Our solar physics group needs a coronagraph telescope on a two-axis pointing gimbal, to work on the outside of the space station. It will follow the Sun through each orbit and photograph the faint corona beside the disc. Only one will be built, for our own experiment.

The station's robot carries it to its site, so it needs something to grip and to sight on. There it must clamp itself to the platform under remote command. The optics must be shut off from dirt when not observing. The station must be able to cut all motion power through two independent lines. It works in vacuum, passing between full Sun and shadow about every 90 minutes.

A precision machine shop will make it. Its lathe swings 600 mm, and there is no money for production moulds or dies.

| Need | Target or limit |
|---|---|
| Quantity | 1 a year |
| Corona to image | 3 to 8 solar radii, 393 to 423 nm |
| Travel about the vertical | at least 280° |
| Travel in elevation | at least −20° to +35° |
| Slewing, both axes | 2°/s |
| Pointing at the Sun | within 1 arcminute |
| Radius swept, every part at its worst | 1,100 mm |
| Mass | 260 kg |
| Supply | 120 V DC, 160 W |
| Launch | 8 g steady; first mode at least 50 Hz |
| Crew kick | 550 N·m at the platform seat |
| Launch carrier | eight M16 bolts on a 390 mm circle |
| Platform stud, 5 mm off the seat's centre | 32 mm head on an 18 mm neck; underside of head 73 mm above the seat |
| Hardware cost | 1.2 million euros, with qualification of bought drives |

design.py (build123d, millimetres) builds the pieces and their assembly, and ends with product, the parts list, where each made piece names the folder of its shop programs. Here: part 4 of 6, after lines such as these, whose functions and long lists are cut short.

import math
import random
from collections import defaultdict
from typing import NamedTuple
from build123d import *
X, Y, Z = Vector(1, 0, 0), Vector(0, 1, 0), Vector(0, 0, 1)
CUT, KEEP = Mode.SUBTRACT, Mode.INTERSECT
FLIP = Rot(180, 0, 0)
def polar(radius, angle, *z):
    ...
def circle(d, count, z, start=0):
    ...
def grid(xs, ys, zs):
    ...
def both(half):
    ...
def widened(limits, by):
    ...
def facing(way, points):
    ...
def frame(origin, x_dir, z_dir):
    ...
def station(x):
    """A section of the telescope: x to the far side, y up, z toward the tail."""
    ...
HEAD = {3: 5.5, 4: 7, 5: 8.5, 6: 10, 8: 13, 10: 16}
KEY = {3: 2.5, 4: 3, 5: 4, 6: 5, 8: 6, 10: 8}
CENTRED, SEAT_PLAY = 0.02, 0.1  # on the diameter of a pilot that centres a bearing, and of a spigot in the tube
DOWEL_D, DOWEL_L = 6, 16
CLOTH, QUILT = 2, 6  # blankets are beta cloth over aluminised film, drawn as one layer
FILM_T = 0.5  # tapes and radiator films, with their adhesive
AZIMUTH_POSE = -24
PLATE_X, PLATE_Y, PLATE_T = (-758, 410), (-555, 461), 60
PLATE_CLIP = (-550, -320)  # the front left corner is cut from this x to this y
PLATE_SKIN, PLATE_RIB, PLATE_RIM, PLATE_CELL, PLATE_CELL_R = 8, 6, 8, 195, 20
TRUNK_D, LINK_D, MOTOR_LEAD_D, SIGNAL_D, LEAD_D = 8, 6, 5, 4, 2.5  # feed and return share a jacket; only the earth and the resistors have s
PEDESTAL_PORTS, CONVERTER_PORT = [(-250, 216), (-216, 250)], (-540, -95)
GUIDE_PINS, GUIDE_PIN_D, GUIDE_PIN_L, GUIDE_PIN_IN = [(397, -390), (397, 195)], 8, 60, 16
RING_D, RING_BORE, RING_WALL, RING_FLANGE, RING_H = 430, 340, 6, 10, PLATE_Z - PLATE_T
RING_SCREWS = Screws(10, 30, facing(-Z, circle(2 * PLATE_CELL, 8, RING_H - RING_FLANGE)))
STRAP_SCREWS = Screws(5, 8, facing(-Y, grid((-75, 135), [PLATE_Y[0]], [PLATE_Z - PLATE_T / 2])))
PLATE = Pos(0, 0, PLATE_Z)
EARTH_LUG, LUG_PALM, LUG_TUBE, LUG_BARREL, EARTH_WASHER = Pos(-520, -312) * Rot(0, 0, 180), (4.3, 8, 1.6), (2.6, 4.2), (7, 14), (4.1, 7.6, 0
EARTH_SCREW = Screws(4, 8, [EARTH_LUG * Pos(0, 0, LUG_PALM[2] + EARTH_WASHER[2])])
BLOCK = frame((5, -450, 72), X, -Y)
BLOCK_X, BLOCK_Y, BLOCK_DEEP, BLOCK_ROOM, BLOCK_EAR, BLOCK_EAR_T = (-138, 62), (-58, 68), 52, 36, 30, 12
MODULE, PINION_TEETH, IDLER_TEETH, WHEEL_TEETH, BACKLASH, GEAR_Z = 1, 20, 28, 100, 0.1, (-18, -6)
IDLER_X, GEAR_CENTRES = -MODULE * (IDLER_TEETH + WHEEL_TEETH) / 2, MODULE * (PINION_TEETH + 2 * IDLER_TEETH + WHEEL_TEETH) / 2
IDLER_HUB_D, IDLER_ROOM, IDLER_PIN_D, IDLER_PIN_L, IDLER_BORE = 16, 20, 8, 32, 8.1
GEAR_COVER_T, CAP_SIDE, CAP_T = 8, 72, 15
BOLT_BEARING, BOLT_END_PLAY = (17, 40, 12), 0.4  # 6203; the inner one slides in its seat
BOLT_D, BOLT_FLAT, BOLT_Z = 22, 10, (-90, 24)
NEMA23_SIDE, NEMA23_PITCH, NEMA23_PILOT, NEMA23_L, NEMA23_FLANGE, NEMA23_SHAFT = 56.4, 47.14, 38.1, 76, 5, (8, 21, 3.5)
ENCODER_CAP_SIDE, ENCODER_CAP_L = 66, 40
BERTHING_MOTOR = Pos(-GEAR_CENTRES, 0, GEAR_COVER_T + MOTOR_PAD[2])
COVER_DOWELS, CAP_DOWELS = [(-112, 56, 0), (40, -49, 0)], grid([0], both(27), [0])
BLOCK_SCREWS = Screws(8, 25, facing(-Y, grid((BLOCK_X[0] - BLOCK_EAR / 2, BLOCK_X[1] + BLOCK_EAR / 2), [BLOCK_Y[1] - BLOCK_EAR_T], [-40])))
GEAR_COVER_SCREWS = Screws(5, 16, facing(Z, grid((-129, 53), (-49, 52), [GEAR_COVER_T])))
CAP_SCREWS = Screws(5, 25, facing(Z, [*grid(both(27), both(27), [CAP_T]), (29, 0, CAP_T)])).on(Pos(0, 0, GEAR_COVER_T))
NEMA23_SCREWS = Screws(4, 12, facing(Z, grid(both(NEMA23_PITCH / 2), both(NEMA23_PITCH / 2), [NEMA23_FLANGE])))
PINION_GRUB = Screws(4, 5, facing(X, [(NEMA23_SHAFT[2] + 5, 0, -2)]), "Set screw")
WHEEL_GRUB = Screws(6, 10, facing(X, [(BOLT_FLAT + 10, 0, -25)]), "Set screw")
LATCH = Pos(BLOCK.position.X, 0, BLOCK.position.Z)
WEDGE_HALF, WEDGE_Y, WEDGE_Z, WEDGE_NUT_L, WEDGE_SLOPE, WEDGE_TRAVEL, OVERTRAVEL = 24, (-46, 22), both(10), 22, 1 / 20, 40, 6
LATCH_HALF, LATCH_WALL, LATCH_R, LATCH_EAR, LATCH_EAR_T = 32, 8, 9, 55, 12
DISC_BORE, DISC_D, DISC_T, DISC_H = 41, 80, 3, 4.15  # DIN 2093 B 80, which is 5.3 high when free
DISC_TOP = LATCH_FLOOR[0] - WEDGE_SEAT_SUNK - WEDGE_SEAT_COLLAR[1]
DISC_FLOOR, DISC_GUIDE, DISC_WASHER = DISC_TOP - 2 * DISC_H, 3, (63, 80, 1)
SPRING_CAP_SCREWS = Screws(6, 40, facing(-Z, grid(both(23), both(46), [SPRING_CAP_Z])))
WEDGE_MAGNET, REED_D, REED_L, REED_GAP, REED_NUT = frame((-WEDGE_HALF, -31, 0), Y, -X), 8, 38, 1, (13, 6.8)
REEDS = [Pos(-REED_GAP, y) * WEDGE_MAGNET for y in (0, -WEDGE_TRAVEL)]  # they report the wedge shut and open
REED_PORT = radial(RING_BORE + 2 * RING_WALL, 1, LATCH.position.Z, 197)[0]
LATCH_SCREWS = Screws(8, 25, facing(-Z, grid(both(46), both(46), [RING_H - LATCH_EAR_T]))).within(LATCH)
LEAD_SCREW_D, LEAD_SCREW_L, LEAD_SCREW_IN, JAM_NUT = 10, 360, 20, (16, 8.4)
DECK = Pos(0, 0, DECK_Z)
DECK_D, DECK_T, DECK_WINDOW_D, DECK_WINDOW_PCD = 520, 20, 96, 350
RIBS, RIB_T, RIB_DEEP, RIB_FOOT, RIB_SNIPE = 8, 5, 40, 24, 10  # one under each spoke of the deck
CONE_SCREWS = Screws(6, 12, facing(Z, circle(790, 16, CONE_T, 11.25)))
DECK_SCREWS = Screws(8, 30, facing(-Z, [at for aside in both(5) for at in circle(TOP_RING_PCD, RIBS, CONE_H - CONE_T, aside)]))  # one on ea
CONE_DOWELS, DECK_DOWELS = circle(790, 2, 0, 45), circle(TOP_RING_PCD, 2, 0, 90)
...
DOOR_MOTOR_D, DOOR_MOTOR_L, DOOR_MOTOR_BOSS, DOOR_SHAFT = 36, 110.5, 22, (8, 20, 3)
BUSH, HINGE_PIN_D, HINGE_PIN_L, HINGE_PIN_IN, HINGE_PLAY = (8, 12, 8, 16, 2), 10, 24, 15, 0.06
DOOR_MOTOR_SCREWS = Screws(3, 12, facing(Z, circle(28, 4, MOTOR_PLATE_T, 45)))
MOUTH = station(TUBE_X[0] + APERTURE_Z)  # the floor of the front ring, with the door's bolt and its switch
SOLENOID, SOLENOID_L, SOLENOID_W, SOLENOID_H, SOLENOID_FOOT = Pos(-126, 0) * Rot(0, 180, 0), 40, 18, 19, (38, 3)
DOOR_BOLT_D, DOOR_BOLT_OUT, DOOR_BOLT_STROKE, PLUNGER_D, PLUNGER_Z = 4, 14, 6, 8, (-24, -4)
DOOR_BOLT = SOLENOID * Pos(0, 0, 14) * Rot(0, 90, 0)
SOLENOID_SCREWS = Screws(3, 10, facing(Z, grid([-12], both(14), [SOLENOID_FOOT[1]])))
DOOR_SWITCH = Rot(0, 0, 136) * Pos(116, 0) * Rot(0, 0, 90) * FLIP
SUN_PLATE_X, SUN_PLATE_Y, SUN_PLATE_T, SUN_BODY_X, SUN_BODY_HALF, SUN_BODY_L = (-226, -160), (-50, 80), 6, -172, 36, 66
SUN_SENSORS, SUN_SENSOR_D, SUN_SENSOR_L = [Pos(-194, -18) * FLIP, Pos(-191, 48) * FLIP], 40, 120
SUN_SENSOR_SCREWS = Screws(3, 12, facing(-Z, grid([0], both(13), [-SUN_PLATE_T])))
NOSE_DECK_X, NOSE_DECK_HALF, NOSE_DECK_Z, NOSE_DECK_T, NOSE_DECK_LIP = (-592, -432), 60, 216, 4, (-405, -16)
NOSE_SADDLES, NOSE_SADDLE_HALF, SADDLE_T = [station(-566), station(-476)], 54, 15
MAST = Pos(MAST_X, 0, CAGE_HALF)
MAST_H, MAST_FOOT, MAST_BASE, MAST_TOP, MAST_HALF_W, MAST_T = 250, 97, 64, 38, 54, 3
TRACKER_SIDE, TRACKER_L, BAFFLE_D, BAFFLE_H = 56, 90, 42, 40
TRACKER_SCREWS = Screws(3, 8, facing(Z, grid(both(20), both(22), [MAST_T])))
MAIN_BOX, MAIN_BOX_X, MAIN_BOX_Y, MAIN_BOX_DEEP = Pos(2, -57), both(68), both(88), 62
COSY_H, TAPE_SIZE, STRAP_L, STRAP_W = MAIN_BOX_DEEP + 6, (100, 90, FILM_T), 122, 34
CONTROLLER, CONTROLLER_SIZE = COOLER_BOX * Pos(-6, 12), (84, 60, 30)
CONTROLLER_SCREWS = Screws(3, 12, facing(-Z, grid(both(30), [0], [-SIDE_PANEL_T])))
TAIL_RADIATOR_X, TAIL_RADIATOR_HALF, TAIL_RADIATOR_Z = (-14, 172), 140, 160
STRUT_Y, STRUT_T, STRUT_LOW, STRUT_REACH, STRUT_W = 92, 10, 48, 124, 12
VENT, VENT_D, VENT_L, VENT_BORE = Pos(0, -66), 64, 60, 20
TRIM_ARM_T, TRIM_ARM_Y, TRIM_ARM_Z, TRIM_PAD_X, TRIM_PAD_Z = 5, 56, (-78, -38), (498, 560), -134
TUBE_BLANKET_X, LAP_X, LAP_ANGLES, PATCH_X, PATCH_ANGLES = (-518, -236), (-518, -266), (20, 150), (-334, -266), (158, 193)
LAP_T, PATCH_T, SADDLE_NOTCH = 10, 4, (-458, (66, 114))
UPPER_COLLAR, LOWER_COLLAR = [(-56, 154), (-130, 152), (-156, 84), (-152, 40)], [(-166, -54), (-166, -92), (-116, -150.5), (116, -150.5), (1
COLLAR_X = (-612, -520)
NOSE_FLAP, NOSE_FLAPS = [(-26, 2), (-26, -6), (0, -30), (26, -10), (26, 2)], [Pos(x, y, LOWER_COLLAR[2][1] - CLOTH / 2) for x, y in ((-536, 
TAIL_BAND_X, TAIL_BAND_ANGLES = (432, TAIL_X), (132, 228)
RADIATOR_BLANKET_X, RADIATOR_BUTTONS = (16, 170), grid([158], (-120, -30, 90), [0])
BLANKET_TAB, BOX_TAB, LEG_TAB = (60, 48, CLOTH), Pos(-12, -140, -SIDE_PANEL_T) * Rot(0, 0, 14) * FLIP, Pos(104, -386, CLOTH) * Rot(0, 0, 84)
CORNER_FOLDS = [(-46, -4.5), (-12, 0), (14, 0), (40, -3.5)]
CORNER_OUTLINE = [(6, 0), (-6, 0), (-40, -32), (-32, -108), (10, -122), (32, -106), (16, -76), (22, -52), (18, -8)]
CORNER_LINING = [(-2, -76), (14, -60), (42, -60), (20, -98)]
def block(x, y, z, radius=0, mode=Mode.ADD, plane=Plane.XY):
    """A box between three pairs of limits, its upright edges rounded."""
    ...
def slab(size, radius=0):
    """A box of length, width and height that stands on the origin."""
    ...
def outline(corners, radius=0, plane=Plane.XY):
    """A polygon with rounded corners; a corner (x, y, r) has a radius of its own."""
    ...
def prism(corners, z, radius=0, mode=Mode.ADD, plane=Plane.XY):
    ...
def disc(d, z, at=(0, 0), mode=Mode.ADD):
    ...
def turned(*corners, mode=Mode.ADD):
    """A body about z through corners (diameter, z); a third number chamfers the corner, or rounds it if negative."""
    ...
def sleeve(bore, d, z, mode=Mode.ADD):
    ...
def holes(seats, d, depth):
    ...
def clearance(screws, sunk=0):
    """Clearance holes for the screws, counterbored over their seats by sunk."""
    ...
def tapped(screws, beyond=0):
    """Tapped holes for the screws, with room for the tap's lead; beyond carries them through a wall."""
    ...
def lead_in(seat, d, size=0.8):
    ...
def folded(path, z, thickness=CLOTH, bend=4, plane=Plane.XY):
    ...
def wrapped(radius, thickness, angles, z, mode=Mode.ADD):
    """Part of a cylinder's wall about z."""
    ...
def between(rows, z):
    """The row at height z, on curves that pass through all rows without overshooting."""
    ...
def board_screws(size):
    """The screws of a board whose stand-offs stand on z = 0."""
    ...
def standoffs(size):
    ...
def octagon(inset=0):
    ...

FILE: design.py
def make_gold_flap():
    with BuildPart() as flap:
        folded(GOLD_FOLDS, (0, AXIS_H), GOLD_T, plane=Plane.XZ)
        prism(GOLD_OUTLINE, both(20), mode=KEEP)
    return flap.part


def make_flap_tag():
    with BuildPart() as tag:
        prism(GOLD_TAG, (0, CLOTH), 2)
    return tag.part


def make_drum_band():
    with BuildPart() as band:
        wrapped(DRUM_D / 2, CLOTH, (FLAP_ANGLE + 0.2, FLAP_ANGLE + 359.8), (0, DRUM_L))
    return band.part


def make_drum_tape():
    with BuildPart() as tape:
        wrapped(DRUM_D / 2 + CLOTH, FILM_T, DRUM_TAPE_ANGLES, (DRUM_L - DRUM_TAPE_W, DRUM_L))
    return tape.part


def make_edge_tape():
    with BuildPart() as tape:
        prism(EDGE_TAPE_OUTLINE, (0, FILM_T))
    return tape.part


def make_drum_blanket():
    with BuildPart() as blanket:
        disc(DRUM_D + 2 * CLOTH, (0, CLOTH))
        for place, size in ((DRUM_FITTING, FITTING_WINDOW), (DRUM_TARGET, TARGET_SIZE)):
            with Locations((place.position.X, place.position.Y)):
                Box(size[0] + 1, size[1] + 1, 3 * CLOTH, mode=CUT)
    return blanket.part


def make_drum_fringe():
    rim = DRUM_D / 2
    with BuildPart() as fringe:
        wrapped(TAB_ROOT - 8, 16, (DRUM_TABS[0][0] - 8, DRUM_TABS[-1][0] + 8), (0, CLOTH))
        for angle, length in DRUM_TABS:
            block((TAB_ROOT, rim + length), both(TAB_W / 2), (0, CLOTH), 2, plane=Plane.XY.rotated((0, 0, angle)))
    return fringe.part


def make_drum_flap():
    with BuildPart() as flap:
        folded([(FLAP_R[0], QUILT / 2), (FLAP_R[1], QUILT / 2), (FLAP_R[1] + 8, -FLAP_DEEP)], both(FLAP_W / 2), QUILT, 12, Plane.XZ)
    return flap.part


def make_tube_blanket():
    with BuildPart() as blanket:
        wrapped(TUBE_R, QUILT, (-29.8, 329.8), TUBE_BLANKET_X)
        wrapped(TUBE_R - 1, 2 * QUILT, SADDLE_NOTCH[1], (TUBE_X[0], SADDLE_NOTCH[0]), CUT)
    return blanket.part


def make_lap_blanket():
    with BuildPart() as blanket:
        wrapped(TUBE_R + QUILT, LAP_T, LAP_ANGLES, LAP_X)
        wrapped(TUBE_R, 4 * QUILT, SADDLE_NOTCH[1], (TUBE_X[0], SADDLE_NOTCH[0]), CUT)
    return blanket.part


def make_tube_patch():
    with BuildPart() as patch:
        wrapped(TUBE_R + QUILT, PATCH_T, PATCH_ANGLES, PATCH_X)
    return patch.part


def make_upper_collar():
    with BuildPart() as collar:
        folded(UPPER_COLLAR, COLLAR_X, bend=12)
    return collar.part


def make_lower_collar():
    with BuildPart() as collar:
        folded(LOWER_COLLAR, COLLAR_X, bend=24)
    return collar.part


def make_sensor_blanket():
    edge, back = SUN_PLATE_X[0] - CLOTH / 2, SUN_PLATE_T + 5
    with BuildPart() as blanket:
        folded([(edge, -14), (edge, back), (SUN_BODY_X - 5, back)], (-SUN_PLATE_Y[1], -SUN_PLATE_Y[0]), bend=CLOTH, plane=Plane.XZ)
        holes(SUN_SENSORS, 9, 2 * back)
    return blanket.part


def make_nose_flap():
    with BuildPart() as flap:
        folded([(24, -GOLD_T / 2), (0, -GOLD_T / 2), (-8, -50)], both(40), GOLD_T, 2, Plane.YZ)
        prism(NOSE_FLAP, both(30), mode=KEEP, plane=Plane.XZ)
    return flap.part


def make_saddle_blanket():
    front, back, half = NOSE_SADDLES[0].position.X - CLOTH / 2, NOSE_SADDLES[1].position.X - 4, NOSE_SADDLE_HALF + 3
    with BuildPart() as blanket:
        folded([(back, -half), (front, -half), (front, half), (back, half)], (TUBE_R + 2, NOSE_DECK_Z - 1), bend=CLOTH)
    return blanket.part


def cage_wrap():
    first, *crown, final = octagon(-CLOTH / 2)[1:5]
    folded([(first[0] - 8, first[1] + 8), *crown, (final[0] + 8, final[1] + 8)], both(CAGE_X), bend=10, plane=Plane.YZ)


def make_upper_frame_blanket():
    with BuildPart() as blanket:
        cage_wrap()
        block((-2 * MAST_FOOT, MAST_FOOT + 1), both(MAST_HALF_W + 1), both(2 * CLOTH), 1, CUT, Plane(MAST))
    return blanket.part


def make_lower_frame_blanket():
    with BuildPart() as blanket:
        cage_wrap()
    return blanket.part


def box_cosy(grow=0):
    """The room under the main box's blanket."""
    with BuildPart() as cosy:
        block(widened(MAIN_BOX_X, 2 + grow), widened(MAIN_BOX_Y, 2 + grow), (0, COSY_H + grow), 8 + grow)
        fillet(cosy.faces().sort_by(Axis.Z)[-1].edges(), 5 + grow)
    return cosy.part


def make_main_box_blanket():
    with BuildPart() as blanket:
        add(box_cosy(CLOTH))
        add(box_cosy(), mode=CUT)
    return blanket.part


def make_amber_patch():
    with BuildPart() as patch:
        slab(TAPE_SIZE, 1)
    return patch.part


def make_cross_strap():
    with BuildPart() as strap:
        slab((STRAP_L, STRAP_W, CLOTH), 2)
        slab((STRAP_W, STRAP_L, CLOTH), 2)
    return strap.part


def door_cushion(grow=0):
    """The room under the door's blanket."""
    with BuildPart() as cushion:
        disc(DOOR_D - 2 * CLOTH + 2 * grow, (0, DOOR_CROWN + grow))
        fillet(cushion.faces().sort_by(Axis.Z)[-1].edges(), DOOR_CROWN - 3 + grow)
    return cushion.part


def make_door_blanket():
    with BuildPart() as blanket:
        add(door_cushion(CLOTH))
        add(door_cushion(), mode=CUT)
    return blanket.part


def make_tail_blanket():
    with BuildPart() as blanket:
        disc(TUBE_D + 2, (0, CLOTH))
        disc(VENT_D + 2, (0, CLOTH), (0, VENT.position.Y), CUT)
        block((TRIM_ARM_Y - 1, TUBE_D), widened(TRIM_ARM_Z, 1), (0, CLOTH), 1, CUT)
        for y in both(STRUT_Y):
            block(widened((y, y), STRUT_T / 2 + 1), (STRUT_LOW - 2, TUBE_D), (0, CLOTH), 1, CUT)
    return blanket.part


def make_tail_band():
    with BuildPart() as band:
        wrapped(TUBE_R, QUILT, TAIL_BAND_ANGLES, TAIL_BAND_X)
    return band.part


def make_radiator_blanket():
    with BuildPart() as blanket:
        block(RADIATOR_BLANKET_X, both(TAIL_RADIATOR_HALF - CLOTH), (-CLOTH, 0), 4)
        for y in both(STRUT_Y):
            block((0, STRUT_REACH + 2), widened((y, y), STRUT_T / 2 + 1), (-CLOTH, 0), 1, CUT)
    return blanket.part


def make_blanket_tab():
    with BuildPart() as tab:
        slab(BLANKET_TAB, 2)
    return tab.part


def make_fringe_lining():
    with BuildPart() as lining:
        prism(FRINGE_LINING, (-GOLD_T, 0), 2)
    return lining.part


def make_corner_blanket():
    with BuildPart() as blanket:
        folded(CORNER_FOLDS, both(TUBE_R), plane=Plane.XZ)
        prism(CORNER_OUTLINE, both(TUBE_R), mode=KEEP)
    return blanket.part

def make_corner_lining():
    with BuildPart() as lining:
        prism(CORNER_LINING, (0, GOLD_T), 2)
    return lining.part


# ---------------------------------------------------------------- Bought parts


def socket(across_flats, top, depth):
    with BuildSketch(Plane.XY.offset(top)) as hexagon:
        RegularPolygon(across_flats / 2, 6, major_radius=False)
    extrude(hexagon.sketch, -depth, mode=CUT)


def hexagon(across_flats, z):
    prism([polar(across_flats / math.sqrt(3), 60 * k) for k in range(6)], z)


def make_screw(d, length):
    with BuildPart() as screw:
        turned((0, -length), (d, -length, 0.12 * d), (d, 0), (HEAD[d], 0), (HEAD[d], d, 0.1 * d), (0, d))
        socket(KEY[d], d, 0.55 * d)
    return screw.part


def make_button_screw(d, length):
    with BuildPart() as screw:
        turned((0, -length), (d, -length, 0.12 * d), (d, 0), (1.9 * d, 0), (1.9 * d, 0.08 * d), (1.7 * d, 0.22 * d), (0.8 * d, 0.55 * d), (0, 0.55 * d))
        socket(0.625 * d, 0.55 * d, 0.33 * d)
    return screw.part


def make_set_screw(d, length):
    with BuildPart() as screw:
        turned((0, -length), (d, -length, 0.12 * d), (d, 0), (0, 0))
        socket(d / 2, 0, d / 2)
    return screw.part


def make_pin(d, length):
    with BuildPart() as pin:
        turned((0, 0), (d, 0, 0.1 * d), (d, length, 0.1 * d), (0, length))
    return pin.part


def make_round(d, z):
    with BuildPart() as part:
        disc(d, z)
    return part.part


def make_nut(thread, across_flats, height):
    with BuildPart() as nut:
        hexagon(across_flats, (0, height))
        disc(thread, (0, height), mode=CUT)
    return nut.part


def make_standoff():
    with BuildPart() as standoff:
        hexagon(5.5, (0, STANDOFF_H))
        disc(3, (-6, 0))
        holes([Pos(0, 0, STANDOFF_H)], 3, 6)
    return standoff.part


def race(size, play):
    """The parting of a ball bearing's rings; the row of balls is drawn as a ridge on the inner one."""
    bore, d, width = size
    middle, ball = (bore + d) / 2 + play, min(d - bore, 2 * width) / 8
    return [(middle, 0), (middle, width / 2 - ball), (middle + 2 * ball, width / 2), (middle, width / 2 + ball), (middle, width)]


def make_inner_ring(size):
    with BuildPart() as ring:
        turned((size[0], 0, 0.5), *race(size, -0.1), (size[0], size[2], 0.5))
    return ring.part


def make_outer_ring(size):
    with BuildPart() as ring:
        turned((size[1], 0, 0.5), *race(size, 0.1), (size[1], size[2], 0.5))
    return ring.part


def make_wave_spring(bore, d, thickness, waves):
    rise, steps = (WAVE_H - thickness) / 2, 12 * waves
    rims = [Edge.make_spline([polar(across / 2, 360 * k / steps, rise * (1 - math.cos(math.tau * k * waves / steps))) for k in range(steps)], periodic=True) for across in (bore, d)]
    with BuildPart() as spring:
        add(Solid.extrude(Face.make_surface_from_curves(*rims), Z * thickness))
    return spring.part


def make_bush():
    bore, d, length, flange, thickness = BUSH
    with BuildPart() as bush:
        turned((bore, thickness - length), (d, thickness - length, 0.4), (d, 0), (flange, 0), (flange, thickness), (bore, thickness, 0.4))
    return bush.part


def make_reducer_housing(size):
    (d, bottom, top), shaft, output = size.body, size.shaft[1] + 0.9, size.output[0] + 0.9
    with BuildPart() as housing:
        turned((shaft, bottom), (d, bottom, 0.8), (d, top, 0.8), (output, top), (output, 2), (shaft, 2))
        sleeve(d - 1, size.flange[0], (0, size.flange[1]))
        clearance(size.flange_screws)
    return housing.part


def make_reducer_output(size):
    (d, face), bore = size.output, size.shaft[1] + 0.9
    with BuildPart() as output:
        turned((bore, 2.3), (d, 2.3, 0.5), (d, face, 0.5), (bore, face))
        tapped(size.output_screws, beyond=2)
    return output.part


def make_wave_generator(size):
    d, face = size.input
    with BuildPart() as shaft:
        sleeve(*size.shaft, (face, size.output[1] + 1))
        sleeve(size.shaft[0], d, (face, size.body[1] - 0.4))
        tapped(size.input_screws, beyond=0.5)
    return shaft.part


def make_motor_stator():
    with BuildPart() as stack:
        sleeve(STATOR_BORE, STATOR_D, STATOR_Z)
        with Locations((0, 0, sum(STATOR_Z) / 2)), PolarLocations(STATOR_BORE / 2, 24):
            Box(2.4, 1.2, STATOR_Z[1] - STATOR_Z[0], mode=CUT)
    return stack.part


def make_motor_windings():
    with BuildPart() as windings:
        sleeve(*WINDING_D, (STATOR_Z[1], STATOR_Z[1] + WINDING_H))
        sleeve(*WINDING_D, (STATOR_Z[0] - WINDING_H - 2.5, STATOR_Z[0]))  # with the Hall sensors' board
    return windings.part


def make_motor_rotor():
    with BuildPart() as rotor:
        sleeve(ROTOR_BORE, ROTOR_D, ROTOR_Z)
        lead_in(Pos(0, 0, ROTOR_Z[1]), ROTOR_BORE, 0.5)
        with Locations((0, 0, sum(ROTOR_Z) / 2)), PolarLocations(ROTOR_D / 2, 28):
            Box(5, 0.5, ROTOR_Z[1] - ROTOR_Z[0], mode=CUT)
    return rotor.part


def make_brake_body():
    pilot, top, recess = BRAKE_PILOT - CENTRED, MOTOR_END + BRAKE_PILOT_H, BRAKE_END + BRAKE_PILOT_H + 1
    with BuildPart() as body:
        turned((BRAKE_PILOT, BRAKE_END, 0.3), (MOTOR_D, BRAKE_END, 1), (MOTOR_D, MOTOR_END, 1), (pilot, MOTOR_END), (pilot, top, 0.5), (ROTOR_BORE, top), (ROTOR_BORE, recess), (BRAKE_PILOT, recess))
        disc(BRAKE_DISC_D + 2, widened(BRAKE_DISC_Z, 0.1), mode=CUT)
        clearance(BRAKE_SCREWS)
    return body.part


def make_brake_disc():
    with BuildPart() as rotor:
        sleeve(HUB_TAIL_D + 0.1, BRAKE_DISC_D, BRAKE_DISC_Z)
        for side in both(1):
            block(sorted((side * HUB_BORE / 2, side * HUB_D / 2)), both(DOG_W / 2 - 0.02), BRAKE_DISC_Z)
    return rotor.part


def make_encoder_ring():
    with BuildPart() as ring:
        turned((TAIL_BEARING[0], 0), (ENCODER_D, 0), (ENCODER_D, ENCODER_W), (ENCODER_HUB_D, ENCODER_W), (ENCODER_HUB_D, ENCODER_H, 0.5), (TAIL_BEARING[0], ENCODER_H))
        tapped(ENCODER_GRUBS)
    return ring.part


def make_encoder_reader():
    with BuildPart() as reader:
        block(READER_X, both(READER_W / 2), (0, ENCODER_W), 1.5)
        clearance(READER_SCREWS, sunk=ENCODER_W)
    return reader.part


def make_motor_shaft(size):
    d, length, flat = size
    with BuildPart() as shaft:
        turned((0, -6), (d, -6), (d, length, 0.4), (0, length))
        block((flat, d), both(d), (length - 15, length), mode=CUT)
    return shaft.part


def motor_nose(pilot, height, shaft):
    disc(pilot, (0, height))
    disc(shaft[0] + 0.1, (-6, height), mode=CUT)


def chamfered_square(side, corner, z):
    a, b = side / 2, side / 2 - corner
    prism([(a, -b), (a, b), (b, a), (-b, a), (-a, b), (-a, -b), (-b, -a), (b, -a)], z)


def make_berthing_motor():
    with BuildPart() as motor:
        block(both(NEMA23_SIDE / 2), both(NEMA23_SIDE / 2), (-NEMA23_FLANGE, 0), 3)
        chamfered_square(NEMA23_SIDE, 16, (-NEMA23_L, 0))
        motor_nose(NEMA23_PILOT, 1.6, NEMA23_SHAFT)
        clearance(NEMA23_SCREWS.within(FLIP))
    return motor.part


def make_berthing_motor_cap():
    with BuildPart() as cap:
        chamfered_square(ENCODER_CAP_SIDE, 4, (-NEMA23_L - ENCODER_CAP_L, -NEMA23_L))
        with Locations((0, 0, -NEMA23_L)), GridLocations(ENCODER_CAP_SIDE, ENCODER_CAP_SIDE, 2, 2):
            Box(28, 28, 2 * ENCODER_CAP_L, mode=CUT)  # the key passes here
    return cap.part


def make_wheel_motor():
    with BuildPart() as motor:
        chamfered_square(NEMA17_SIDE, 4.5, (-NEMA17_L, 0))
        motor_nose(NEMA17_PILOT, 2, NEMA17_SHAFT)
        tapped(NEMA17_SCREWS, beyond=0.5)
    return motor.part


def make_door_motor():
    with BuildPart() as motor:
        turned((0, -DOOR_MOTOR_L), (32, -DOOR_MOTOR_L), (32, 14 - DOOR_MOTOR_L), (DOOR_MOTOR_D, 14 - DOOR_MOTOR_L, 1), (DOOR_MOTOR_D, 0, 0.4), (0, 0))
        motor_nose(DOOR_MOTOR_BOSS, 2.5, DOOR_SHAFT)
        tapped(DOOR_MOTOR_SCREWS, beyond=1)
    return motor.part


def make_disc_spring():
    """As squeezed, with its outer edge on z = 0."""
    with BuildPart() as spring:
        turned((DISC_D - 0.5, 0), (DISC_D, DISC_T), (DISC_BORE + 0.5, DISC_H), (DISC_BORE, DISC_H - DISC_T))
    return spring.part


def make_hall_switch():
    with BuildPart() as switch:
        block(HALL_X, HALL_Y, (0, HALL_H), 2)
        clearance(HALL_SCREWS)
    return switch.part


def make_junction(size, screws, lead_sockets, trunk_sockets):
    with BuildPart() as junction:
        slab(size, 2)
        holes(lead_sockets, *LEAD_PLUG[:2])
        holes(trunk_sockets, *TRUNK_PLUG[:2])
        clearance(screws)
    return junction.part


def make_plug(d, deep, out):
    with BuildPart() as plug:
        turned((0, -deep), (d, -deep, 0.5), (d, 0.7 * out, 0.5), (d - 2, 0.7 * out), (d - 2, out, 1), (0, out))
    return plug.part


def make_heater():
    with BuildPart() as heater:
        slab(HEATER, 2)
        slab(THERMOSTAT, 6)
    return heater.part


def make_cable_gland():
    with BuildPart() as gland:
        disc(CABLE_TUBE_BORE + GLAND_SQUEEZE, (-GLAND_L, 0))
        holes(facing(Z, BORE_TRUNKS), TRUNK_D, GLAND_L)
        holes(facing(Z, BORE_LEADS), LEAD_D, GLAND_L)
    return gland.part


def make_door_solenoid():
    mouth = SOLENOID.inverse() * DOOR_BOLT
    with BuildPart() as solenoid:
        block((-SOLENOID_L, 0), both(SOLENOID_W / 2), (0, SOLENOID_H), 1)
        block((-20, -4), both(SOLENOID_FOOT[0] / 2), (0, SOLENOID_FOOT[1]), 3)
        holes([mouth], DOOR_BOLT_D + 0.1, -PLUNGER_Z[1])
        holes([mouth * Pos(0, 0, PLUNGER_Z[1])], PLUNGER_D + 0.1, PLUNGER_Z[1] - PLUNGER_Z[0] + DOOR_BOLT_STROKE)
        clearance(SOLENOID_SCREWS)
    return solenoid.part


def make_door_bolt():
    back, front = PLUNGER_Z
    with BuildPart() as bolt:
        turned((0, back), (PLUNGER_D, back), (PLUNGER_D, front), (DOOR_BOLT_D, front), (DOOR_BOLT_D, DOOR_BOLT_OUT, 0.8), (0, DOOR_BOLT_OUT))
    return bolt.part


def make_cable_clip():
    with BuildPart() as clip:
        block((0, CLIP_X + 6), both(CLIP_W / 2), (0, CLIP_T))
        with Locations(Pos(0, 0, CLIP_Z) * Rot(90, 0, 0)):
            Cylinder(CLIP_Z - 0.1, CLIP_W)
            Cylinder(TRUNK_D / 2 + 0.2, CLIP_W, mode=CUT)
        clearance(CLIP_SCREWS)
    return clip.part


def make_grommet(hole):
    with BuildPart() as grommet:
        turned((hole - 3.5, -6), (hole, -6, 0.6), (hole, 0), (hole + 4, 0), (hole + 4, 1.5), (hole - 3.5, 1.5, 0.6))
    return grommet.part


def make_seal(hole, cables, squeeze=SEAL_SQUEEZE):
    with BuildPart() as seal:
        turned((0, -6), (hole + squeeze, -6, squeeze / 2 + 0.3), (hole + squeeze, 0), (hole + 4, 0), (hole + 4, 1.5), (0, 1.5))
        for x, y, d in cables:
            disc(d, (-6, 1.5), (x, y), CUT)
    return seal.part


def make_earth_lug():
    hole, wide, thick = LUG_PALM
    with BuildPart() as lug:
        disc(wide, (0, thick))
        block((0, LUG_BARREL[0] + 1), both(1.8), (0, thick))
        disc(hole, (0, thick), mode=CUT)
        with Locations(Pos(sum(LUG_BARREL) / 2, 0, LUG_TUBE[1] / 2 + 0.1) * Rot(0, 90, 0)):
            for d, mode in zip(LUG_TUBE[::-1], (Mode.ADD, CUT)):
                Cylinder(d / 2, LUG_BARREL[1] - LUG_BARREL[0], mode=mode)
    return lug.part


def make_release_nut():
    with BuildPart() as nut:
        turned((0, -NUT_L), (NUT_D, -NUT_L, 1), (NUT_D, 0), (NUT_THREAD, 0), (NUT_THREAD, NUT_NOSE, 0.5), (RELEASE_BOLT.size, NUT_NOSE, 0.5), (RELEASE_BOLT.size, 0), (0, 0))
    return nut.part


def make_converter():
    with BuildPart() as module:
        block(MODULE_X, MODULE_Y, (0, MODULE_FLANGE), 3)
        block(widened(MODULE_X, -14), MODULE_Y, (0, MODULE_H), 3)
        clearance(MODULE_SCREWS)
    return module.part


def make_panel_socket():
    with BuildPart() as shell:
        turned((0, -15), (SOCKET_THREAD, -15), (SOCKET_THREAD, 0), (20, 0), (20, 4, 0.4), (12, 4), (12, -5), (0, -5))
    return shell.part


def make_power_inlet():
    with BuildPart() as shell:
        turned((0, -15), (SOCKET_THREAD, -15), (SOCKET_THREAD, 0), (20, 0), (20, 4, 0.4), (12, 4), (12, 13, 0.5), (0, 13))
    return shell.part


def make_power_coupler():
    with BuildPart() as coupler:
        turned((0, 14), (12, 14), (12, 4), (20, 4, 0.5), (20, 18, 0.5), (18, 18), (18, 40), (11, 50), (0, 50))
    return coupler.part


def make_cable_plug():
    with BuildPart() as plug:
        turned((0, -4), (12, -4, 0.5), (12, 4), (20, 4, 0.5), (20, 18, 0.5), (18, 18), (18, 40), (11, 50), (0, 50))
    return plug.part


def make_load_resistor():
    with BuildPart() as resistor:
        slab((RESISTOR_L, *RESISTOR_FOOT), 2)
        prism([(-RESISTOR_W / 2, 0, 0), (RESISTOR_W / 2, 0, 0), (RESISTOR_W / 2, RESISTOR_H, 9), (-RESISTOR_W / 2, RESISTOR_H, 9)], both(RESISTOR_L / 2), plane=Plane.YZ)
        with Locations(*grid([0], both(RESISTOR_W / 2), (7, 11, 15)), *grid([0], (-4, 0, 4), [RESISTOR_H])):
            Box(RESISTOR_L, 2, 2, mode=CUT)
        with Locations(Pos(0, 0, RESISTOR_H / 2) * Rot(0, 90, 0)):
            Cylinder(2, RESISTOR_L + 20)  # terminals
        clearance(RESISTOR_SCREWS)
    return resistor.part


def make_umbilical(rows):
    """A bundle of cables in crumpled film, lying against the plate."""
    crease = random.Random(len(rows))
    course = [(k, *row) for k, row in enumerate(rows)]
    across, sections = Y, []
    for step in range(3 * len(rows) - 2):
        (_, *here, radius), (_, *ahead, _) = between(course, step / 3), between(course, step / 3 + 0.01)
        way = (Vector(*ahead) - Vector(*here)).normalized()
        across = (across - way * across.dot(way)).normalized()
        corners = [polar(radius * crease.uniform(0.84, 1), 30 * k + crease.uniform(-9, 9)) for k in range(12)]
        sections.append(outline(corners, plane=Plane(here, across, way)))
    with BuildPart() as bundle:
        loft(sections, ruled=True)
        prism([(PLATE_CLIP[0], PLATE_Y[0]), (0, PLATE_Y[0]), (0, 0), (PLATE_X[0], PLATE_CLIP[1])], (-PLATE_T, 0), mode=CUT)
    return bundle.part


def make_lens(size):
    """A cemented doublet with its rear edge on z = 0 and its crown toward -z."""
    d, edge, crown = size
    with BuildPart() as lens:
        with BuildSketch(Plane.XZ):
            with BuildLine():
                Polyline((0, -edge - crown), (0, 0), (d / 2, 0), (d / 2, -edge))
                TangentArc((0, -edge - crown), (d / 2, -edge), tangent=(1, 0))
            make_face()
            chamfer(vertices().sort_by_distance((d / 2, 0, 0))[0], 0.4)
        revolve(axis=Axis.Z)
    return lens.part


def make_camera():
    with BuildPart() as camera:
        block(both(CAMERA_SIDE / 2), both(CAMERA_SIDE / 2), (8 - CAMERA_L, 0), 5)
        disc(36, (-CAMERA_L, 0))
        disc(25.4, (-CAMERA_L, 17.5 - CAMERA_L), mode=CUT)  # C-mount
        tapped(CAMERA_SCREWS)
    return camera.part


def make_cooler(thickness=COOLER_T):
    with BuildPart() as cooler:
        slab((COOLER_SIDE, COOLER_SIDE, thickness))
    return cooler.part


def make_rejection_mirror():
    """Its back lies on z = 0, and is relieved for the objective's crown."""
    radius = 2 * MIRROR_FOCUS
    with BuildPart() as mirror:
        turned((MIRROR_HOLE, -2 * MIRROR_T), (MIRROR_D, -2 * MIRROR_T), (MIRROR_D, 0), (MIRROR_HOLE + 14, 0), (MIRROR_HOLE, 0.5 - MIRROR_T))
        with Locations(Pos(0, -MIRROR_OFF_AXIS, -MIRROR_T - radius) * Rot(90, 0, 0)):
            Sphere(radius, mode=CUT)
        tapped(MIRROR_SCREWS)
    return mirror.part


def make_camera_controller():
    with BuildPart() as controller:
        slab(CONTROLLER_SIZE, 3)
        tapped(CONTROLLER_SCREWS)
    return controller.part


def make_sun_sensor():
    with BuildPart() as sensor:
        turned((0, 0), (SUN_SENSOR_D, 0), (SUN_SENSOR_D, SUN_SENSOR_L, 1), (30, SUN_SENSOR_L), (12, SUN_SENSOR_L - 30), (0, SUN_SENSOR_L - 30))
        tapped(SUN_SENSOR_SCREWS)
    return sensor.part


def make_star_tracker():
    with BuildPart() as tracker:
        block(both(TRACKER_SIDE / 2), both(TRACKER_SIDE / 2), (-TRACKER_L, 0), 4)
        turned((20, 0), (BAFFLE_D - 6, 0), (BAFFLE_D - 6, BAFFLE_H - 8), (BAFFLE_D, BAFFLE_H - 8), (BAFFLE_D, BAFFLE_H), (32, BAFFLE_H))
        tapped(TRACKER_SCREWS)
    return tracker.part


def make_button():
    with BuildPart() as button:
        turned((0, 0), (11, 0), (11, 2.5, 1.5), (3, 2.5), (3, 1.5), (0, 1.5))
    return button.part


# ---------------------------------------------------------------- Order of assembly; each step also places its copies

PLACES, BODIES, JOINS = defaultdict(list), defaultdict(list), []
WORLD = Location()


def point(at, *local):
    return [round(v, 3) for v in (at * Pos(*local)).position]


def direction(at, way):
    return [round(v, 6) for v in (at * Pos(way)).position - at.position]


def last(piece):
    return f"{piece}-{len(PLACES[piece])}"


def put(piece, body, places, way=Z, travel=60, **held):
    """Copies of a piece come in along way, in the first copy's own axes. held names their joins: press="Lock bracket"."""
    places = places if isinstance(places, list) else [places]
    names = []
    for place in places:
        PLACES[piece].append(place)
        names.append(last(piece))
    BODIES[body] += names
    JOINS.extend([name, last(other), kind] for name in names for kind, other in held.items())
    return [{"put": names, "from": direction(places[0], way), "travel": travel}]


def fasten(screws, body, *frames, sunk=0):
    ways = defaultdict(list)
    for seat in screws.on(*frames).seats:
        ways[tuple(round(v, 3) for v in direction(seat, Z))].append(seat)
    return [step for seats in ways.values() for step in put(f"{screws.kind} M{screws.size}x{screws.length}", body, seats, travel=screws.length + sunk + 5)]


def unit(*steps):
    """The parts of a bought unit come in together."""
    return [{**steps[0][0], "put": [name for step in steps for name in step[0]["put"]]}]


def group(name, at, way, travel, *steps):
    return [{"group": name, "steps": sum(steps, [])}, {"put": ["@" + name], "from": direction(at, way), "travel": travel}]


def bearing(name, fixed, turning, at, way=Z, travel=60, **held):
    return unit(put(f"{name} outer ring", fixed, at, way, travel, **held), put(f"{name} inner ring", turning, at))


def joined(kind, *pairs):
    JOINS.extend([last(a), last(b), kind] for a, b in pairs)
    return []


def board(piece, size, body, at):
    return put("Standoff", body, standoffs(size).on(at).seats) + put(piece, body, at * Pos(0, 0, STANDOFF_H), travel=100) + fasten(board_screws(size), body, at)


def screwed(piece, body, screws, *places):
    return [step for place in places for step in put(piece, body, place, travel=25) + fasten(screws, body, place)]


def dowels(body, at, piece, places=DOWELS):
    return put("Dowel", body, [at * Pos(x, y, -DOWEL_L / 2) for x, y, _ in places], travel=DOWEL_L, press=piece)


def along(steps, at, *moves):
    """The last of the steps comes in by several moves, given from its place outward."""
    return [*steps[:-1], {"put": steps[-1]["put"], "path": [direction(at, move) for move in moves]}]


def unbolted(steps):
    """The door's bolt is held back for the last of the steps."""
    return [*steps[:-1], steps[-1] | {"aside": {last("Door bolt"): direction(TELESCOPE * MOUTH * DOOR_BOLT, Z * -DOOR_BOLT_STROKE)}}]


def wrap_drum(body, at):
    return group("wrap drum", at, -Z, 30, put("Wrap drum", body, at), put("Cable gland", body, at * Pos(0, 0, WRAP_HUB_Z), press="Wrap drum")) + fasten(WRAP_GRUBS, body, at)


def motor_and_brake(axis, fixed, at):
    rotor = f"{axis} rotor"
    return [
        group(f"{axis} hub", at, -Z, 40, put("Rotor hub", rotor, at), put("Motor rotor", rotor, at, -Z, 80, glue="Rotor hub")),
        fasten(HUB_SCREWS, rotor, at),
        group(f"{axis} motor", at, -Z, 100,
              put("Motor housing", fixed, at),
              put("Rotor wave spring", fixed, at * Pos(0, 0, ROTOR_BEARING_Z - WAVE_H), travel=80),
              bearing("Rotor bearing", fixed, rotor, at * Pos(0, 0, ROTOR_BEARING_Z), travel=80),
              unit(put("Motor stator", fixed, at, glue="Motor housing"), put("Motor windings", fixed, at))),
        joined("press", ("Rotor bearing inner ring", "Rotor hub")),
        fasten(MOTOR_SCREWS, fixed, at),
        unit(put("Brake body", fixed, at, -Z), put("Brake disc", rotor, at)),
    ]


def tube_and_encoder(axis, tube, flange, fixed, moving, at, output):
    """at is the motor's frame, and output that of the reducer's turning side."""
    ring = Pos(at.position - output.position) * output * ENCODER
    return [
        put(tube, moving, output, travel=260, press=flange),
        bearing("Tail bearing", fixed, moving, at * Pos(0, 0, TAIL_BEARING_Z), -Z),
        joined("press", ("Tail bearing inner ring", tube)),
        group(f"{axis} tail", at, -Z, 50, put("Encoder plate", fixed, at), put("Tail wave spring", fixed, at * Pos(0, 0, TAIL_BEARING_Z - WAVE_H))),
        fasten(BRAKE_SCREWS, fixed, at),
        put("Encoder ring", moving, ring),
        fasten(ENCODER_GRUBS, moving, ring),
        screwed("Encoder reader", fixed, READER_SCREWS, at * ENCODER),
    ]


def azimuth_actuator():
    at, rotor, output = AZIMUTH_DRIVE, "azimuth rotor", AZIMUTH_DRIVE * Rot(0, 0, AZIMUTH_POSE)
    return group(
        "azimuth actuator", at, Z, 300,
        put("Azimuth housing", "base", at),
        unit(put("Azimuth reducer housing", "base", at, travel=100), put("Azimuth reducer output", "fork", output), put("Azimuth wave generator", rotor, at)),
        fasten(UNIT_45.flange_screws, "base", at),
        put("Input ring", rotor, at, -Z),
        fasten(UNIT_45.input_screws, rotor, at),
        *motor_and_brake("azimuth", "base", AZIMUTH_MOTOR),
        screwed("Azimuth flange", "fork", UNIT_45.output_screws, output),
        dowels("fork", FORK, "Azimuth flange", FORK_DOWELS),
        *tube_and_encoder("azimuth", "Wrap tube", "Azimuth flange", "base", "fork", AZIMUTH_MOTOR, output),
        wrap_drum("fork", WRAP_DRUM),
    ) + fasten(AZIMUTH_MOUNT_SCREWS, "base", at, sunk=NECK_Z[1])


def elevation_actuator():
    at = FORK * ELEVATION_DRIVE
    return group(
        "elevation actuator", at, Z, 200,
        put("Drive housing", "fork", at),
        unit(put("Reducer housing", "fork", at, travel=100), put("Reducer output", "telescope", at), put("Wave generator", "elevation rotor", at)),
        fasten(UNIT_40.flange_screws, "fork", at),
        *motor_and_brake("elevation", "fork", at),
        screwed("Output flange", "telescope", UNIT_40.output_screws, at),
        dowels("telescope", at * Pos(0, 0, FLANGE_Z), "Output flange"),
        *tube_and_encoder("elevation", "Cable tube", "Output flange", "fork", "telescope", at, at),
    ) + fasten(MOUNT_SCREWS, "fork", at, sunk=NECK_Z[1])


def launch_lock(name, fixed, at):
    arm = at * ARM
    washer = arm * CAUGHT_BOLT.seats[0] * Pos(0, 0, -BOLT_WASHER[2])
    return group(
        name, at, Z, 80,
        put("Lock bracket", fixed, at),
        group(f"{name} arm", at, -Z, 60,
              put("Lock arm", name, arm),
              put("Lock cone", name, arm * CONE_SEAT),
              put("Bolt spring", name, washer),
              put("Bolt washer", name, washer),
              fasten(CAUGHT_BOLT, name, arm),
              screwed("Bolt catcher", name, CATCHER_SCREWS, arm * CATCHER),
              put("Lock spring", fixed, arm * Pos(0, SPRING_Y, 0) * Rot(90, 0, 0), -X)),
        put("Lock pin", fixed, at * Rot(-90, 0, 0), travel=80, press="Lock bracket"),
        put("Stop pin", fixed, at * STOP_PIN, travel=80, press="Lock bracket"),
    ) + fasten(LOCK_SCREWS, fixed, at)


def lock_seat(name, body, at):
    return group(name, at, Z, 50, put("Cup plate", body, at), put("Lock cup", body, at, press="Cup plate"), put("Release nut", body, at, -Z)) + fasten(CUP_SCREWS, body, at)


def junction(piece, body, screws, lead_sockets, trunk_sockets, at):
    """A junction with all its plugs, whose latches grip in the sockets."""
    steps = screwed(piece, body, screws, at) + put("Lead plug", body, [at * seat for seat in lead_sockets], travel=12, press=piece)
    return steps + [step for seat in trunk_sockets for step in put("Trunk plug", body, at * seat, travel=12, press=piece)]


def sealed(piece, ports, at):
    return [step for seal, port in ports.items() for step in put(seal, "telescope", at * port, travel=10, press=piece)]


def striker(body, at):
    return screwed("Striker", body, STRIKER_SCREWS, at) + put("Magnet", body, at * Pos(STRIKER_MAGNET, 0, STRIKER_H - MAGNET_T), travel=10, glue="Striker")


def filter_wheel(name, at):
    cells = [at * Pos(cell) for cell in circle(2 * FILTER_R, FILTER_CELLS, WHEEL_Z[1] - FILTER_T - 1)[:-1]]
    return group(
        name, at, Y, 150,
        put("Wheel stand", "telescope", at),
        unit(put("Wheel motor", "telescope", at, -Z), put("Wheel motor shaft", name, at)),
        fasten(NEMA17_SCREWS, "telescope", at),
        screwed("Hall switch", "telescope", HALL_SCREWS, at * WHEEL_HALL),
        group(f"{name} disc", at, Z, 30,
              put("Filter wheel", name, at),
              put("Filter", name, cells, glue="Filter wheel"),
              put("Magnet", name, at * Pos(*WHEEL_INDEX, WHEEL_Z[0]), -Z, glue="Filter wheel")),
        fasten(FILTER_GRUB, name, at),
    ) + fasten(WHEEL_STAND_SCREWS, "telescope", at)

def build_berthing():
    motor, pinion = BLOCK * BERTHING_MOTOR, BLOCK * Pos(-GEAR_CENTRES, 0)
    idler, cap = BLOCK * Pos(IDLER_X, 0) * Rot(0, 0, 180 / IDLER_TEETH), BLOCK * Pos(0, 0, GEAR_COVER_T)
    reeds = [LATCH * reed for reed in REEDS]
    return [
        put("Adapter plate", "base", PLATE),
        put("Berthing ring", "base", WORLD, -Z),
        fasten(RING_SCREWS, "base", WORLD),
        put("Guide pin", "base", [Pos(*pin, RING_H + GUIDE_PIN_IN - GUIDE_PIN_L) for pin in GUIDE_PINS], -Z, 30, press="Adapter plate"),  # they clock it in two posts of the platform
        put("Lead grommet", "base", REED_PORT, travel=10, press="Berthing ring"),
        group("latch", LATCH, -Z, 150,
              put("Latch housing", "base", LATCH),
              put("Wedge seat", "base", LATCH, -Z),
              put("Disc spring", "base", LATCH * Pos(0, 0, DISC_TOP) * FLIP),
              put("Disc spring", "base", LATCH * Pos(0, 0, DISC_FLOOR), -Z),
              group("spring cap", LATCH, -Z, 40, put("Spring cap", "base", LATCH), put("Disc washer", "base", LATCH * Pos(0, 0, DISC_FLOOR - DISC_WASHER[2]))),
              fasten(SPRING_CAP_SCREWS, "base", LATCH),
              group("wedge", LATCH, Z, 90, put("Berthing wedge", "berthing wedge", LATCH), put("Magnet", "berthing wedge", LATCH * WEDGE_MAGNET * Pos(0, 0, -MAGNET_T), travel=10, glue="Berthing wedge")),
              put("Reed switch", "base", reeds, travel=20),
              put("Reed nut", "base", [Pos(WEDGE_HALF + REED_GAP - LATCH_HALF, 0) * reed for reed in reeds], travel=REED_L)),
        fasten(LATCH_SCREWS, "base", LATCH, sunk=RING_H),
        group("drive block", BLOCK, Z, 560,
              put("Drive block", "base", BLOCK),
              bearing("Bolt bearing", "base", "berthing bolt", BLOCK * Pos(0, 0, -BLOCK_ROOM - BOLT_BEARING[2])),
              dowels("base", BLOCK, "Drive block", COVER_DOWELS),
              put("Idler pin", "base", idler * Pos(0, 0, -IDLER_PIN_L - 1), press="Drive block"),
              put("Berthing idler", "berthing idler", idler),
              group("bolt", BLOCK, Z, 100, put("Berthing bolt", "berthing bolt", BLOCK), put("Berthing wheel", "berthing bolt", BLOCK), fasten(WHEEL_GRUB, "berthing bolt", BLOCK)),
              joined("press", ("Bolt bearing inner ring", "Berthing bolt")),
              group("gear cover", BLOCK, Z, 40,
                    put("Gear cover", "base", BLOCK),
                    dowels("base", cap, "Gear cover", CAP_DOWELS),
                    unit(put("Berthing motor", "base", motor * FLIP, -Z), put("Berthing motor cap", "base", motor * FLIP), put("Berthing motor shaft", "berthing pinion", motor * FLIP)),
                    fasten(NEMA23_SCREWS, "base", motor),
                    put("Berthing pinion", "berthing pinion", pinion, -Z),
                    fasten(PINION_GRUB, "berthing pinion", pinion)),
              fasten(GEAR_COVER_SCREWS, "base", BLOCK),
              group("bearing cap", BLOCK, Z, 30, put("Bearing cap", "base", cap), bearing("Bolt bearing", "base", "berthing bolt", cap, -Z, glue="Bearing cap")),
              joined("press", ("Bolt bearing inner ring", "Berthing bolt")),
              fasten(CAP_SCREWS, "base", BLOCK),
              put("Lead screw", "berthing bolt", BLOCK * Pos(0, 0, BOLT_Z[0] + LEAD_SCREW_IN), -Z, 30),
              put("Jam nut", "berthing bolt", BLOCK * Pos(0, 0, BOLT_Z[0]) * FLIP, travel=LEAD_SCREW_L)),
        fasten(BLOCK_SCREWS, "base", BLOCK),
        fasten(STRAP_SCREWS, "base", WORLD),
    ]


def build_electrics():
    return [
        put("Grommet", "base", [PLATE * Pos(port) for port in (*PEDESTAL_PORTS, CONVERTER_PORT)], travel=10, press="Adapter plate"),
        put("Grommet", "base", [DRIVE_BOX * seat * Pos(0, 0, PLATE_SKIN) for seat in facing(-Y, DRIVE_BOX_PORTS)], press="Adapter plate"),
        group("drive box", DRIVE_BOX, Y, 30,
              put("Drive box", "base", DRIVE_BOX),
              put("Grommet", "base", DRIVE_BOX * facing(X, [DRIVE_BOX_INLET])[0], travel=10, press="Drive box"),
              put("Heater", "base", DRIVE_BOX * DRIVE_BOX_HEATER, travel=90, glue="Drive box"),
              *[board("Axis board", AXIS_BOARD, "base", DRIVE_BOX * at) for at in AXIS_BOARDS],
              put("Drive box lid", "base", DRIVE_BOX * Pos(0, 0, DRIVE_BOX_DEEP)),
              fasten(DRIVE_LID_SCREWS, "base", DRIVE_BOX)),
        fasten(DRIVE_BOX_SCREWS, "base", DRIVE_BOX),
        put("Drive box blanket", "base", DRIVE_BOX, Y, 280, glue="Drive box"),
        put("Foil cap", "base", DRIVE_BOX * frame((0, DRIVE_BOX_Y[1], DRIVE_BOX_DEEP / 2), X, Y), glue="Drive box"),
        put("Button", "base", DRIVE_BOX * Pos(*DRIVE_BOX_BUTTON, -CLOTH) * FLIP, travel=10, sew="Drive box blanket"),
        screwed("Converter", "base", MODULE_SCREWS, CONVERTER_MODULE),
        board("Power board", POWER_BOARD, "base", POWER_BOARD_AT),
        put("Converter wall", "base", CONVERTER_WALLS, Y),
        fasten(CONVERTER_WALL_SCREWS, "base", *CONVERTER_WALLS),
        put("Converter cover", "base", CONVERTER_WALLS[0], Y, 180),
        fasten(CONVERTER_COVER_SCREWS, "base", *CONVERTER_WALLS),
        *[put("Grommet", "base", CONVERTER_WALLS[0] * seat, travel=10, press="Converter cover") for seat in CONVERTER_PORTS],
        group("connector panel", PANEL, Z, 30,
              put("Connector panel", "base", PANEL),
              put("Power inlet", "base", PANEL * SOCKETS[0]),
              put("Panel socket", "base", PANEL * SOCKETS[1]),
              put("Safety inlet", "base", PANEL * SOCKETS[2]),
              put("Socket nut", "base", [PANEL * seat * Pos(0, 0, -PANEL_T - 3) for seat in SOCKETS], -Z, 20)),
        fasten(PANEL_SCREWS, "base", PANEL),
        put("Earth lug", "base", PLATE * EARTH_LUG),
        put("Earth washer", "base", PLATE * EARTH_LUG * Pos(0, 0, LUG_PALM[2])),
        fasten(EARTH_SCREW, "base", PLATE),
        put("Power coupler", "base", PANEL * SOCKETS[0], travel=15),
        put("Cable plug", "base", PANEL * SOCKETS[1], travel=15),
        put("Safety coupler", "base", PANEL * SOCKETS[2], travel=15),
        screwed("Cable clip", "base", CLIP_SCREWS, *[PLATE * clip for clip in PLATE_CLIPS]),
        screwed("Guide post", "base", GUIDE_SCREWS, GUIDE_POST),
        screwed("Guide cone", "base", GUIDE_CONE_SCREWS, GUIDE_POST * Pos(0, 0, GUIDE_POST_H)),
    ]


def build_pedestal():
    ribs = [PLATE * Rot(0, 0, k * 360 / RIBS) * frame((0, RIB_T / 2, 0), X, -Y) for k in range(RIBS)]
    return [
        screwed("Cable clip", "base", CLIP_SCREWS, AZIMUTH_WRAP * AZIMUTH_CLIP),
        screwed("Wrap hood", "base", WRAP_HOOD_SCREWS, AZIMUTH_WRAP),
        junction("Junction", "base", JUNCTION_SCREWS, JUNCTION_SOCKETS, [TRUNK_SOCKET], PEDESTAL_JUNCTION),
        dowels("base", PLATE, "Adapter plate", CONE_DOWELS),
        group("pedestal", PLATE, Z, 300,
              put("Pedestal cone", "base", PLATE),
              put("Pedestal ring", "base", PLATE, weld="Pedestal cone"),  # TIG, round its bore and its rim
              put("Pedestal rib", "base", ribs, -Y, 250, weld="Pedestal cone"),  # TIG stitches
              dowels("base", DECK * Pos(0, 0, -DECK_T), "Pedestal ring", DECK_DOWELS),
              put("Pedestal deck", "base", DECK),
              put("Heater", "base", AZIMUTH_HEATER, travel=280, glue="Pedestal deck"),
              fasten(DECK_SCREWS, "base", PLATE)),
        fasten(CONE_SCREWS, "base", PLATE),
        put("Pedestal skirt", "base", PLATE, travel=330, glue="Pedestal deck"),
        put("Skirt hem", "base", PLATE, sew="Pedestal skirt"),
        put("Button", "base", PLATE * SKIRT_BUTTON, travel=10, sew="Pedestal skirt"),
        azimuth_actuator(),
        put("Deck blanket", "base", DECK, travel=80, glue="Pedestal deck"),
        screwed("Neck gusset", "base", GUSSET_SCREWS, *[DECK * Rot(0, 0, angle) for angle in GUSSET_ANGLES]),
        *[launch_lock(name, "base", at) + put("Lock blanket", "base", at * EAR, -Z, 20, glue="Lock bracket") for name, at in zip(("right lock", "left lock"), LOCKS)],
        put("Button", "base", LOCKS[1] * EAR * facing(Y, [(EAR_BUTTON[0], LOCK_HALF + CLOTH, EAR_BUTTON[1])])[0], travel=10, sew="Lock blanket"),
        screwed("Bumper housing", "base", BUMPER_SCREWS, BUMPER),
        *[put("Bumper pad", "base", BUMPER * pad, travel=20, glue="Bumper housing") for pad in PADS],
        screwed("Pad plate", "base", PAD_PLATE_SCREWS, *[BUMPER * at for at in PAD_PLATES]),
        put("Bumper blanket", "base", BUMPER, travel=80, glue="Bumper housing"),
        put("Button", "base", BUMPER * facing(X, [(BUMPER_X[1] + CLOTH + 3, *BUMPER_BUTTON)])[0], travel=10, sew="Bumper blanket"),
        screwed("Hall switch", "base", HALL_SCREWS, *AZIMUTH_LIMITS),
    ]


def build_gimbal():
    far, hub = FORK * FAR_LEG, TELESCOPE * FAR_HUB
    wrap = far * Pos(0, 0, SEAT_T)
    return [
        group("fork", FORK, Z, 60,
              put("Azimuth frame", "fork", FORK),
              striker("fork", FORK * AZIMUTH_STRIKER),
              *[lock_seat(f"{side} toe", "fork", FORK * cup) for side, cup in zip(("near", "far"), TOE_CUPS)]),
        fasten(FORK_FLANGE_SCREWS, "fork", FORK),
        fasten(FORK_BEAM_SCREWS, "fork", FORK),
        screwed("Cable clip", "fork", CLIP_SCREWS, *[FORK * clip for clip in FORK_CLIPS]),
        screwed("Hall switch", "fork", HALL_SCREWS, *[FORK * limit for limit in ELEVATION_LIMITS]),
        *[screwed("Buffer post", "fork", BUFFER_SCREWS, FORK * at) + put("Buffer ring", "fork", FORK * at, travel=40, glue="Buffer post") for at in BUFFERS],
        elevation_actuator(),
        along(group("cage", TELESCOPE, Y, 9,
                    put("Elevation frame", "telescope", TELESCOPE),
                    *[dowels("telescope", TELESCOPE * foot, "Elevation frame", FOOT_DOWELS) for foot in FRONT_FEET + REAR_FEET],
                    striker("telescope", TELESCOPE * ELEVATION_STRIKER)), TELESCOPE, Y * 9, X * -300),
        fasten(CAGE_SCREWS, "telescope", TELESCOPE * NEAR_HUB),
        group("trunnion", hub, Z, 120, put("Trunnion", "telescope", hub), dowels("telescope", hub * FLIP, "Trunnion")),
        fasten(CAGE_SCREWS, "telescope", hub),
        put("Bearing seat", "fork", far, travel=90),
        bearing("Idler bearing", "fork", "telescope", wrap * Pos(0, 0, -IDLER_FLOAT - IDLER_BEARING[2]), travel=80),
        joined("press", ("Idler bearing inner ring", "Trunnion")),
        put("Wrap housing", "fork", wrap),
        fasten(IDLER_SCREWS, "fork", wrap),
        put("Grommet", "fork", wrap * WRAP_PORT, travel=10, press="Wrap housing"),
        screwed("Cable clip", "fork", CLIP_SCREWS, wrap * ELEVATION_CLIP),
        put("Grommet", "telescope", hub * TRUNNION_PORT, travel=10, press="Trunnion"),
        put("Far leg blanket", "fork", far, glue="Azimuth frame"),
        launch_lock("elevation lock", "fork", FORK * ELEVATION_LOCK),
        put("Wrap lid", "telescope", hub * LEVER),
        sealed("Wrap lid", {"Single seal": LID_PORT}, hub * LEVER),
        screwed("Lock lever", "telescope", LEVER_SCREWS, hub * LEVER),
        lock_seat("lever seat", "telescope", hub * LEVER * LEVER_CUP),
    ]


def build_drum():
    leg = FORK * NEAR_LEG
    cloth, post = leg * Pos(0, 0, DRUM_L + CLOTH), leg * RADIATOR_POST
    return [
        put("Near leg blanket", "fork", leg, travel=180, glue="Azimuth frame"),
        put("Button", "fork", leg * Pos(*LEG_BUTTON, CLOTH), sew="Near leg blanket"),
        put("Gold flap", "fork", leg * Pos(0, 0, CLOTH), sew="Near leg blanket"),
        put("Blanket tab", "fork", leg * LEG_TAB, sew="Near leg blanket"),
        put("Flap tag", "fork", leg * Pos(0, 0, GOLD_FOLDS[-1][1] - GOLD_T / 2), -Z, 10, sew="Gold flap"),
        put("Drum back", "fork", leg, travel=140),
        fasten(DRUM_BACK_SCREWS, "fork", leg),
        put("Lead grommet", "fork", [leg * Pos(*port, DRUM_END_T) for port in LEG_PORTS], press="Drum back"),
        junction("Junction", "fork", JUNCTION_SCREWS, JUNCTION_SOCKETS, [TRUNK_SOCKET], leg * DRUM_JUNCTION),
        put("Heater", "fork", leg * ELEVATION_HEATER, travel=130, glue="Drum back"),
        put("Drum shell", "fork", leg, travel=140),
        put("Drum face", "fork", leg * Pos(0, 0, DRUM_L) * FLIP, -Z),
        *[fasten(screws, "fork", leg) for screws in DRUM_SCREWS],
        put("Drum band", "fork", leg, travel=140, glue="Drum face"),
        joined("glue", ("Drum band", "Drum back")),
        put("Drum tape", "fork", leg, Y, 10, glue="Drum band"),
        put("Drum blanket", "fork", leg * Pos(0, 0, DRUM_L), sew="Drum band"),
        put("Drum fringe", "fork", cloth, sew="Drum blanket"),
        put("Fringe lining", "fork", cloth, -Z, 10, sew="Drum fringe"),
        put("Drum flap", "fork", cloth * Rot(0, 0, FLAP_ANGLE), travel=120, glue="Drum blanket"),
        put("Button", "fork", [cloth * Pos(at) for at in DRUM_BUTTONS], sew="Drum blanket"),
        screwed("Round fixture", "fork", FITTING_SCREWS, leg * DRUM_FITTING),
        screwed("Target", "fork", TARGET_SCREWS, leg * DRUM_TARGET),
        screwed("Radiator post", "fork", POST_SCREWS, post),
        screwed("Drive radiator", "fork", RADIATOR_SCREWS, post * Pos(0, 0, POST_L)),
        put("Radiator film", "fork", post * Pos(0, 0, POST_L + RADIATOR_T), glue="Drive radiator"),
    ]


def section(x):
    return TELESCOPE * station(x)


def build_baffle():
    rods = lambda x: [section(x) * Pos(rod) for rod in RODS]
    steps, x, mouth = [], SPIDER_X + SPIDER_T, TELESCOPE * MOUTH
    for name in VANE_HOLES:
        steps += [put("Vane spacer", "telescope", rods(x), travel=ROD_L), put(name, "telescope", section(x + SPACER_L), travel=ROD_L)]
        x += SPACER_L + VANE_T
        steps += [sealed(name, LANES, section(x))]
    return group(
        "baffle", TELESCOPE, -X, 600,
        put("Front ring", "telescope", section(TUBE_X[0])),
        sealed("Front ring", {"Twin seal": Pos(FRONT_PORT) * FLIP}, mouth),
        along(unit(put("Door solenoid", "telescope", mouth * SOLENOID), put("Door bolt", "door bolt", mouth * DOOR_BOLT)), mouth, X * 12, Z * -30),
        fasten(SOLENOID_SCREWS, "telescope", mouth * SOLENOID),
        screwed("Hall switch", "telescope", HALL_SCREWS, mouth * DOOR_SWITCH),
        put("Mouth film", "telescope", mouth, -Z, glue="Front ring"),
        put("Tie rod", "telescope", rods(SPIDER_X - ROD_IN + ROD_L)),
        group("occulter", TELESCOPE, X, 600,
              put("Spider", "telescope", section(SPIDER_X)),
              put("Occulter", "telescope", section(SPIDER_X), -Z),
              fasten(OCCULTER_SCREWS, "telescope", section(SPIDER_X))),
        *steps,
        put("Vane spacer", "telescope", rods(x), travel=ROD_L),
        put("Baffle ring", "telescope", section(x + SPACER_L)),
        put("Tie rod nut", "telescope", rods(x + SPACER_L + BAFFLE_RING_T)),
    )
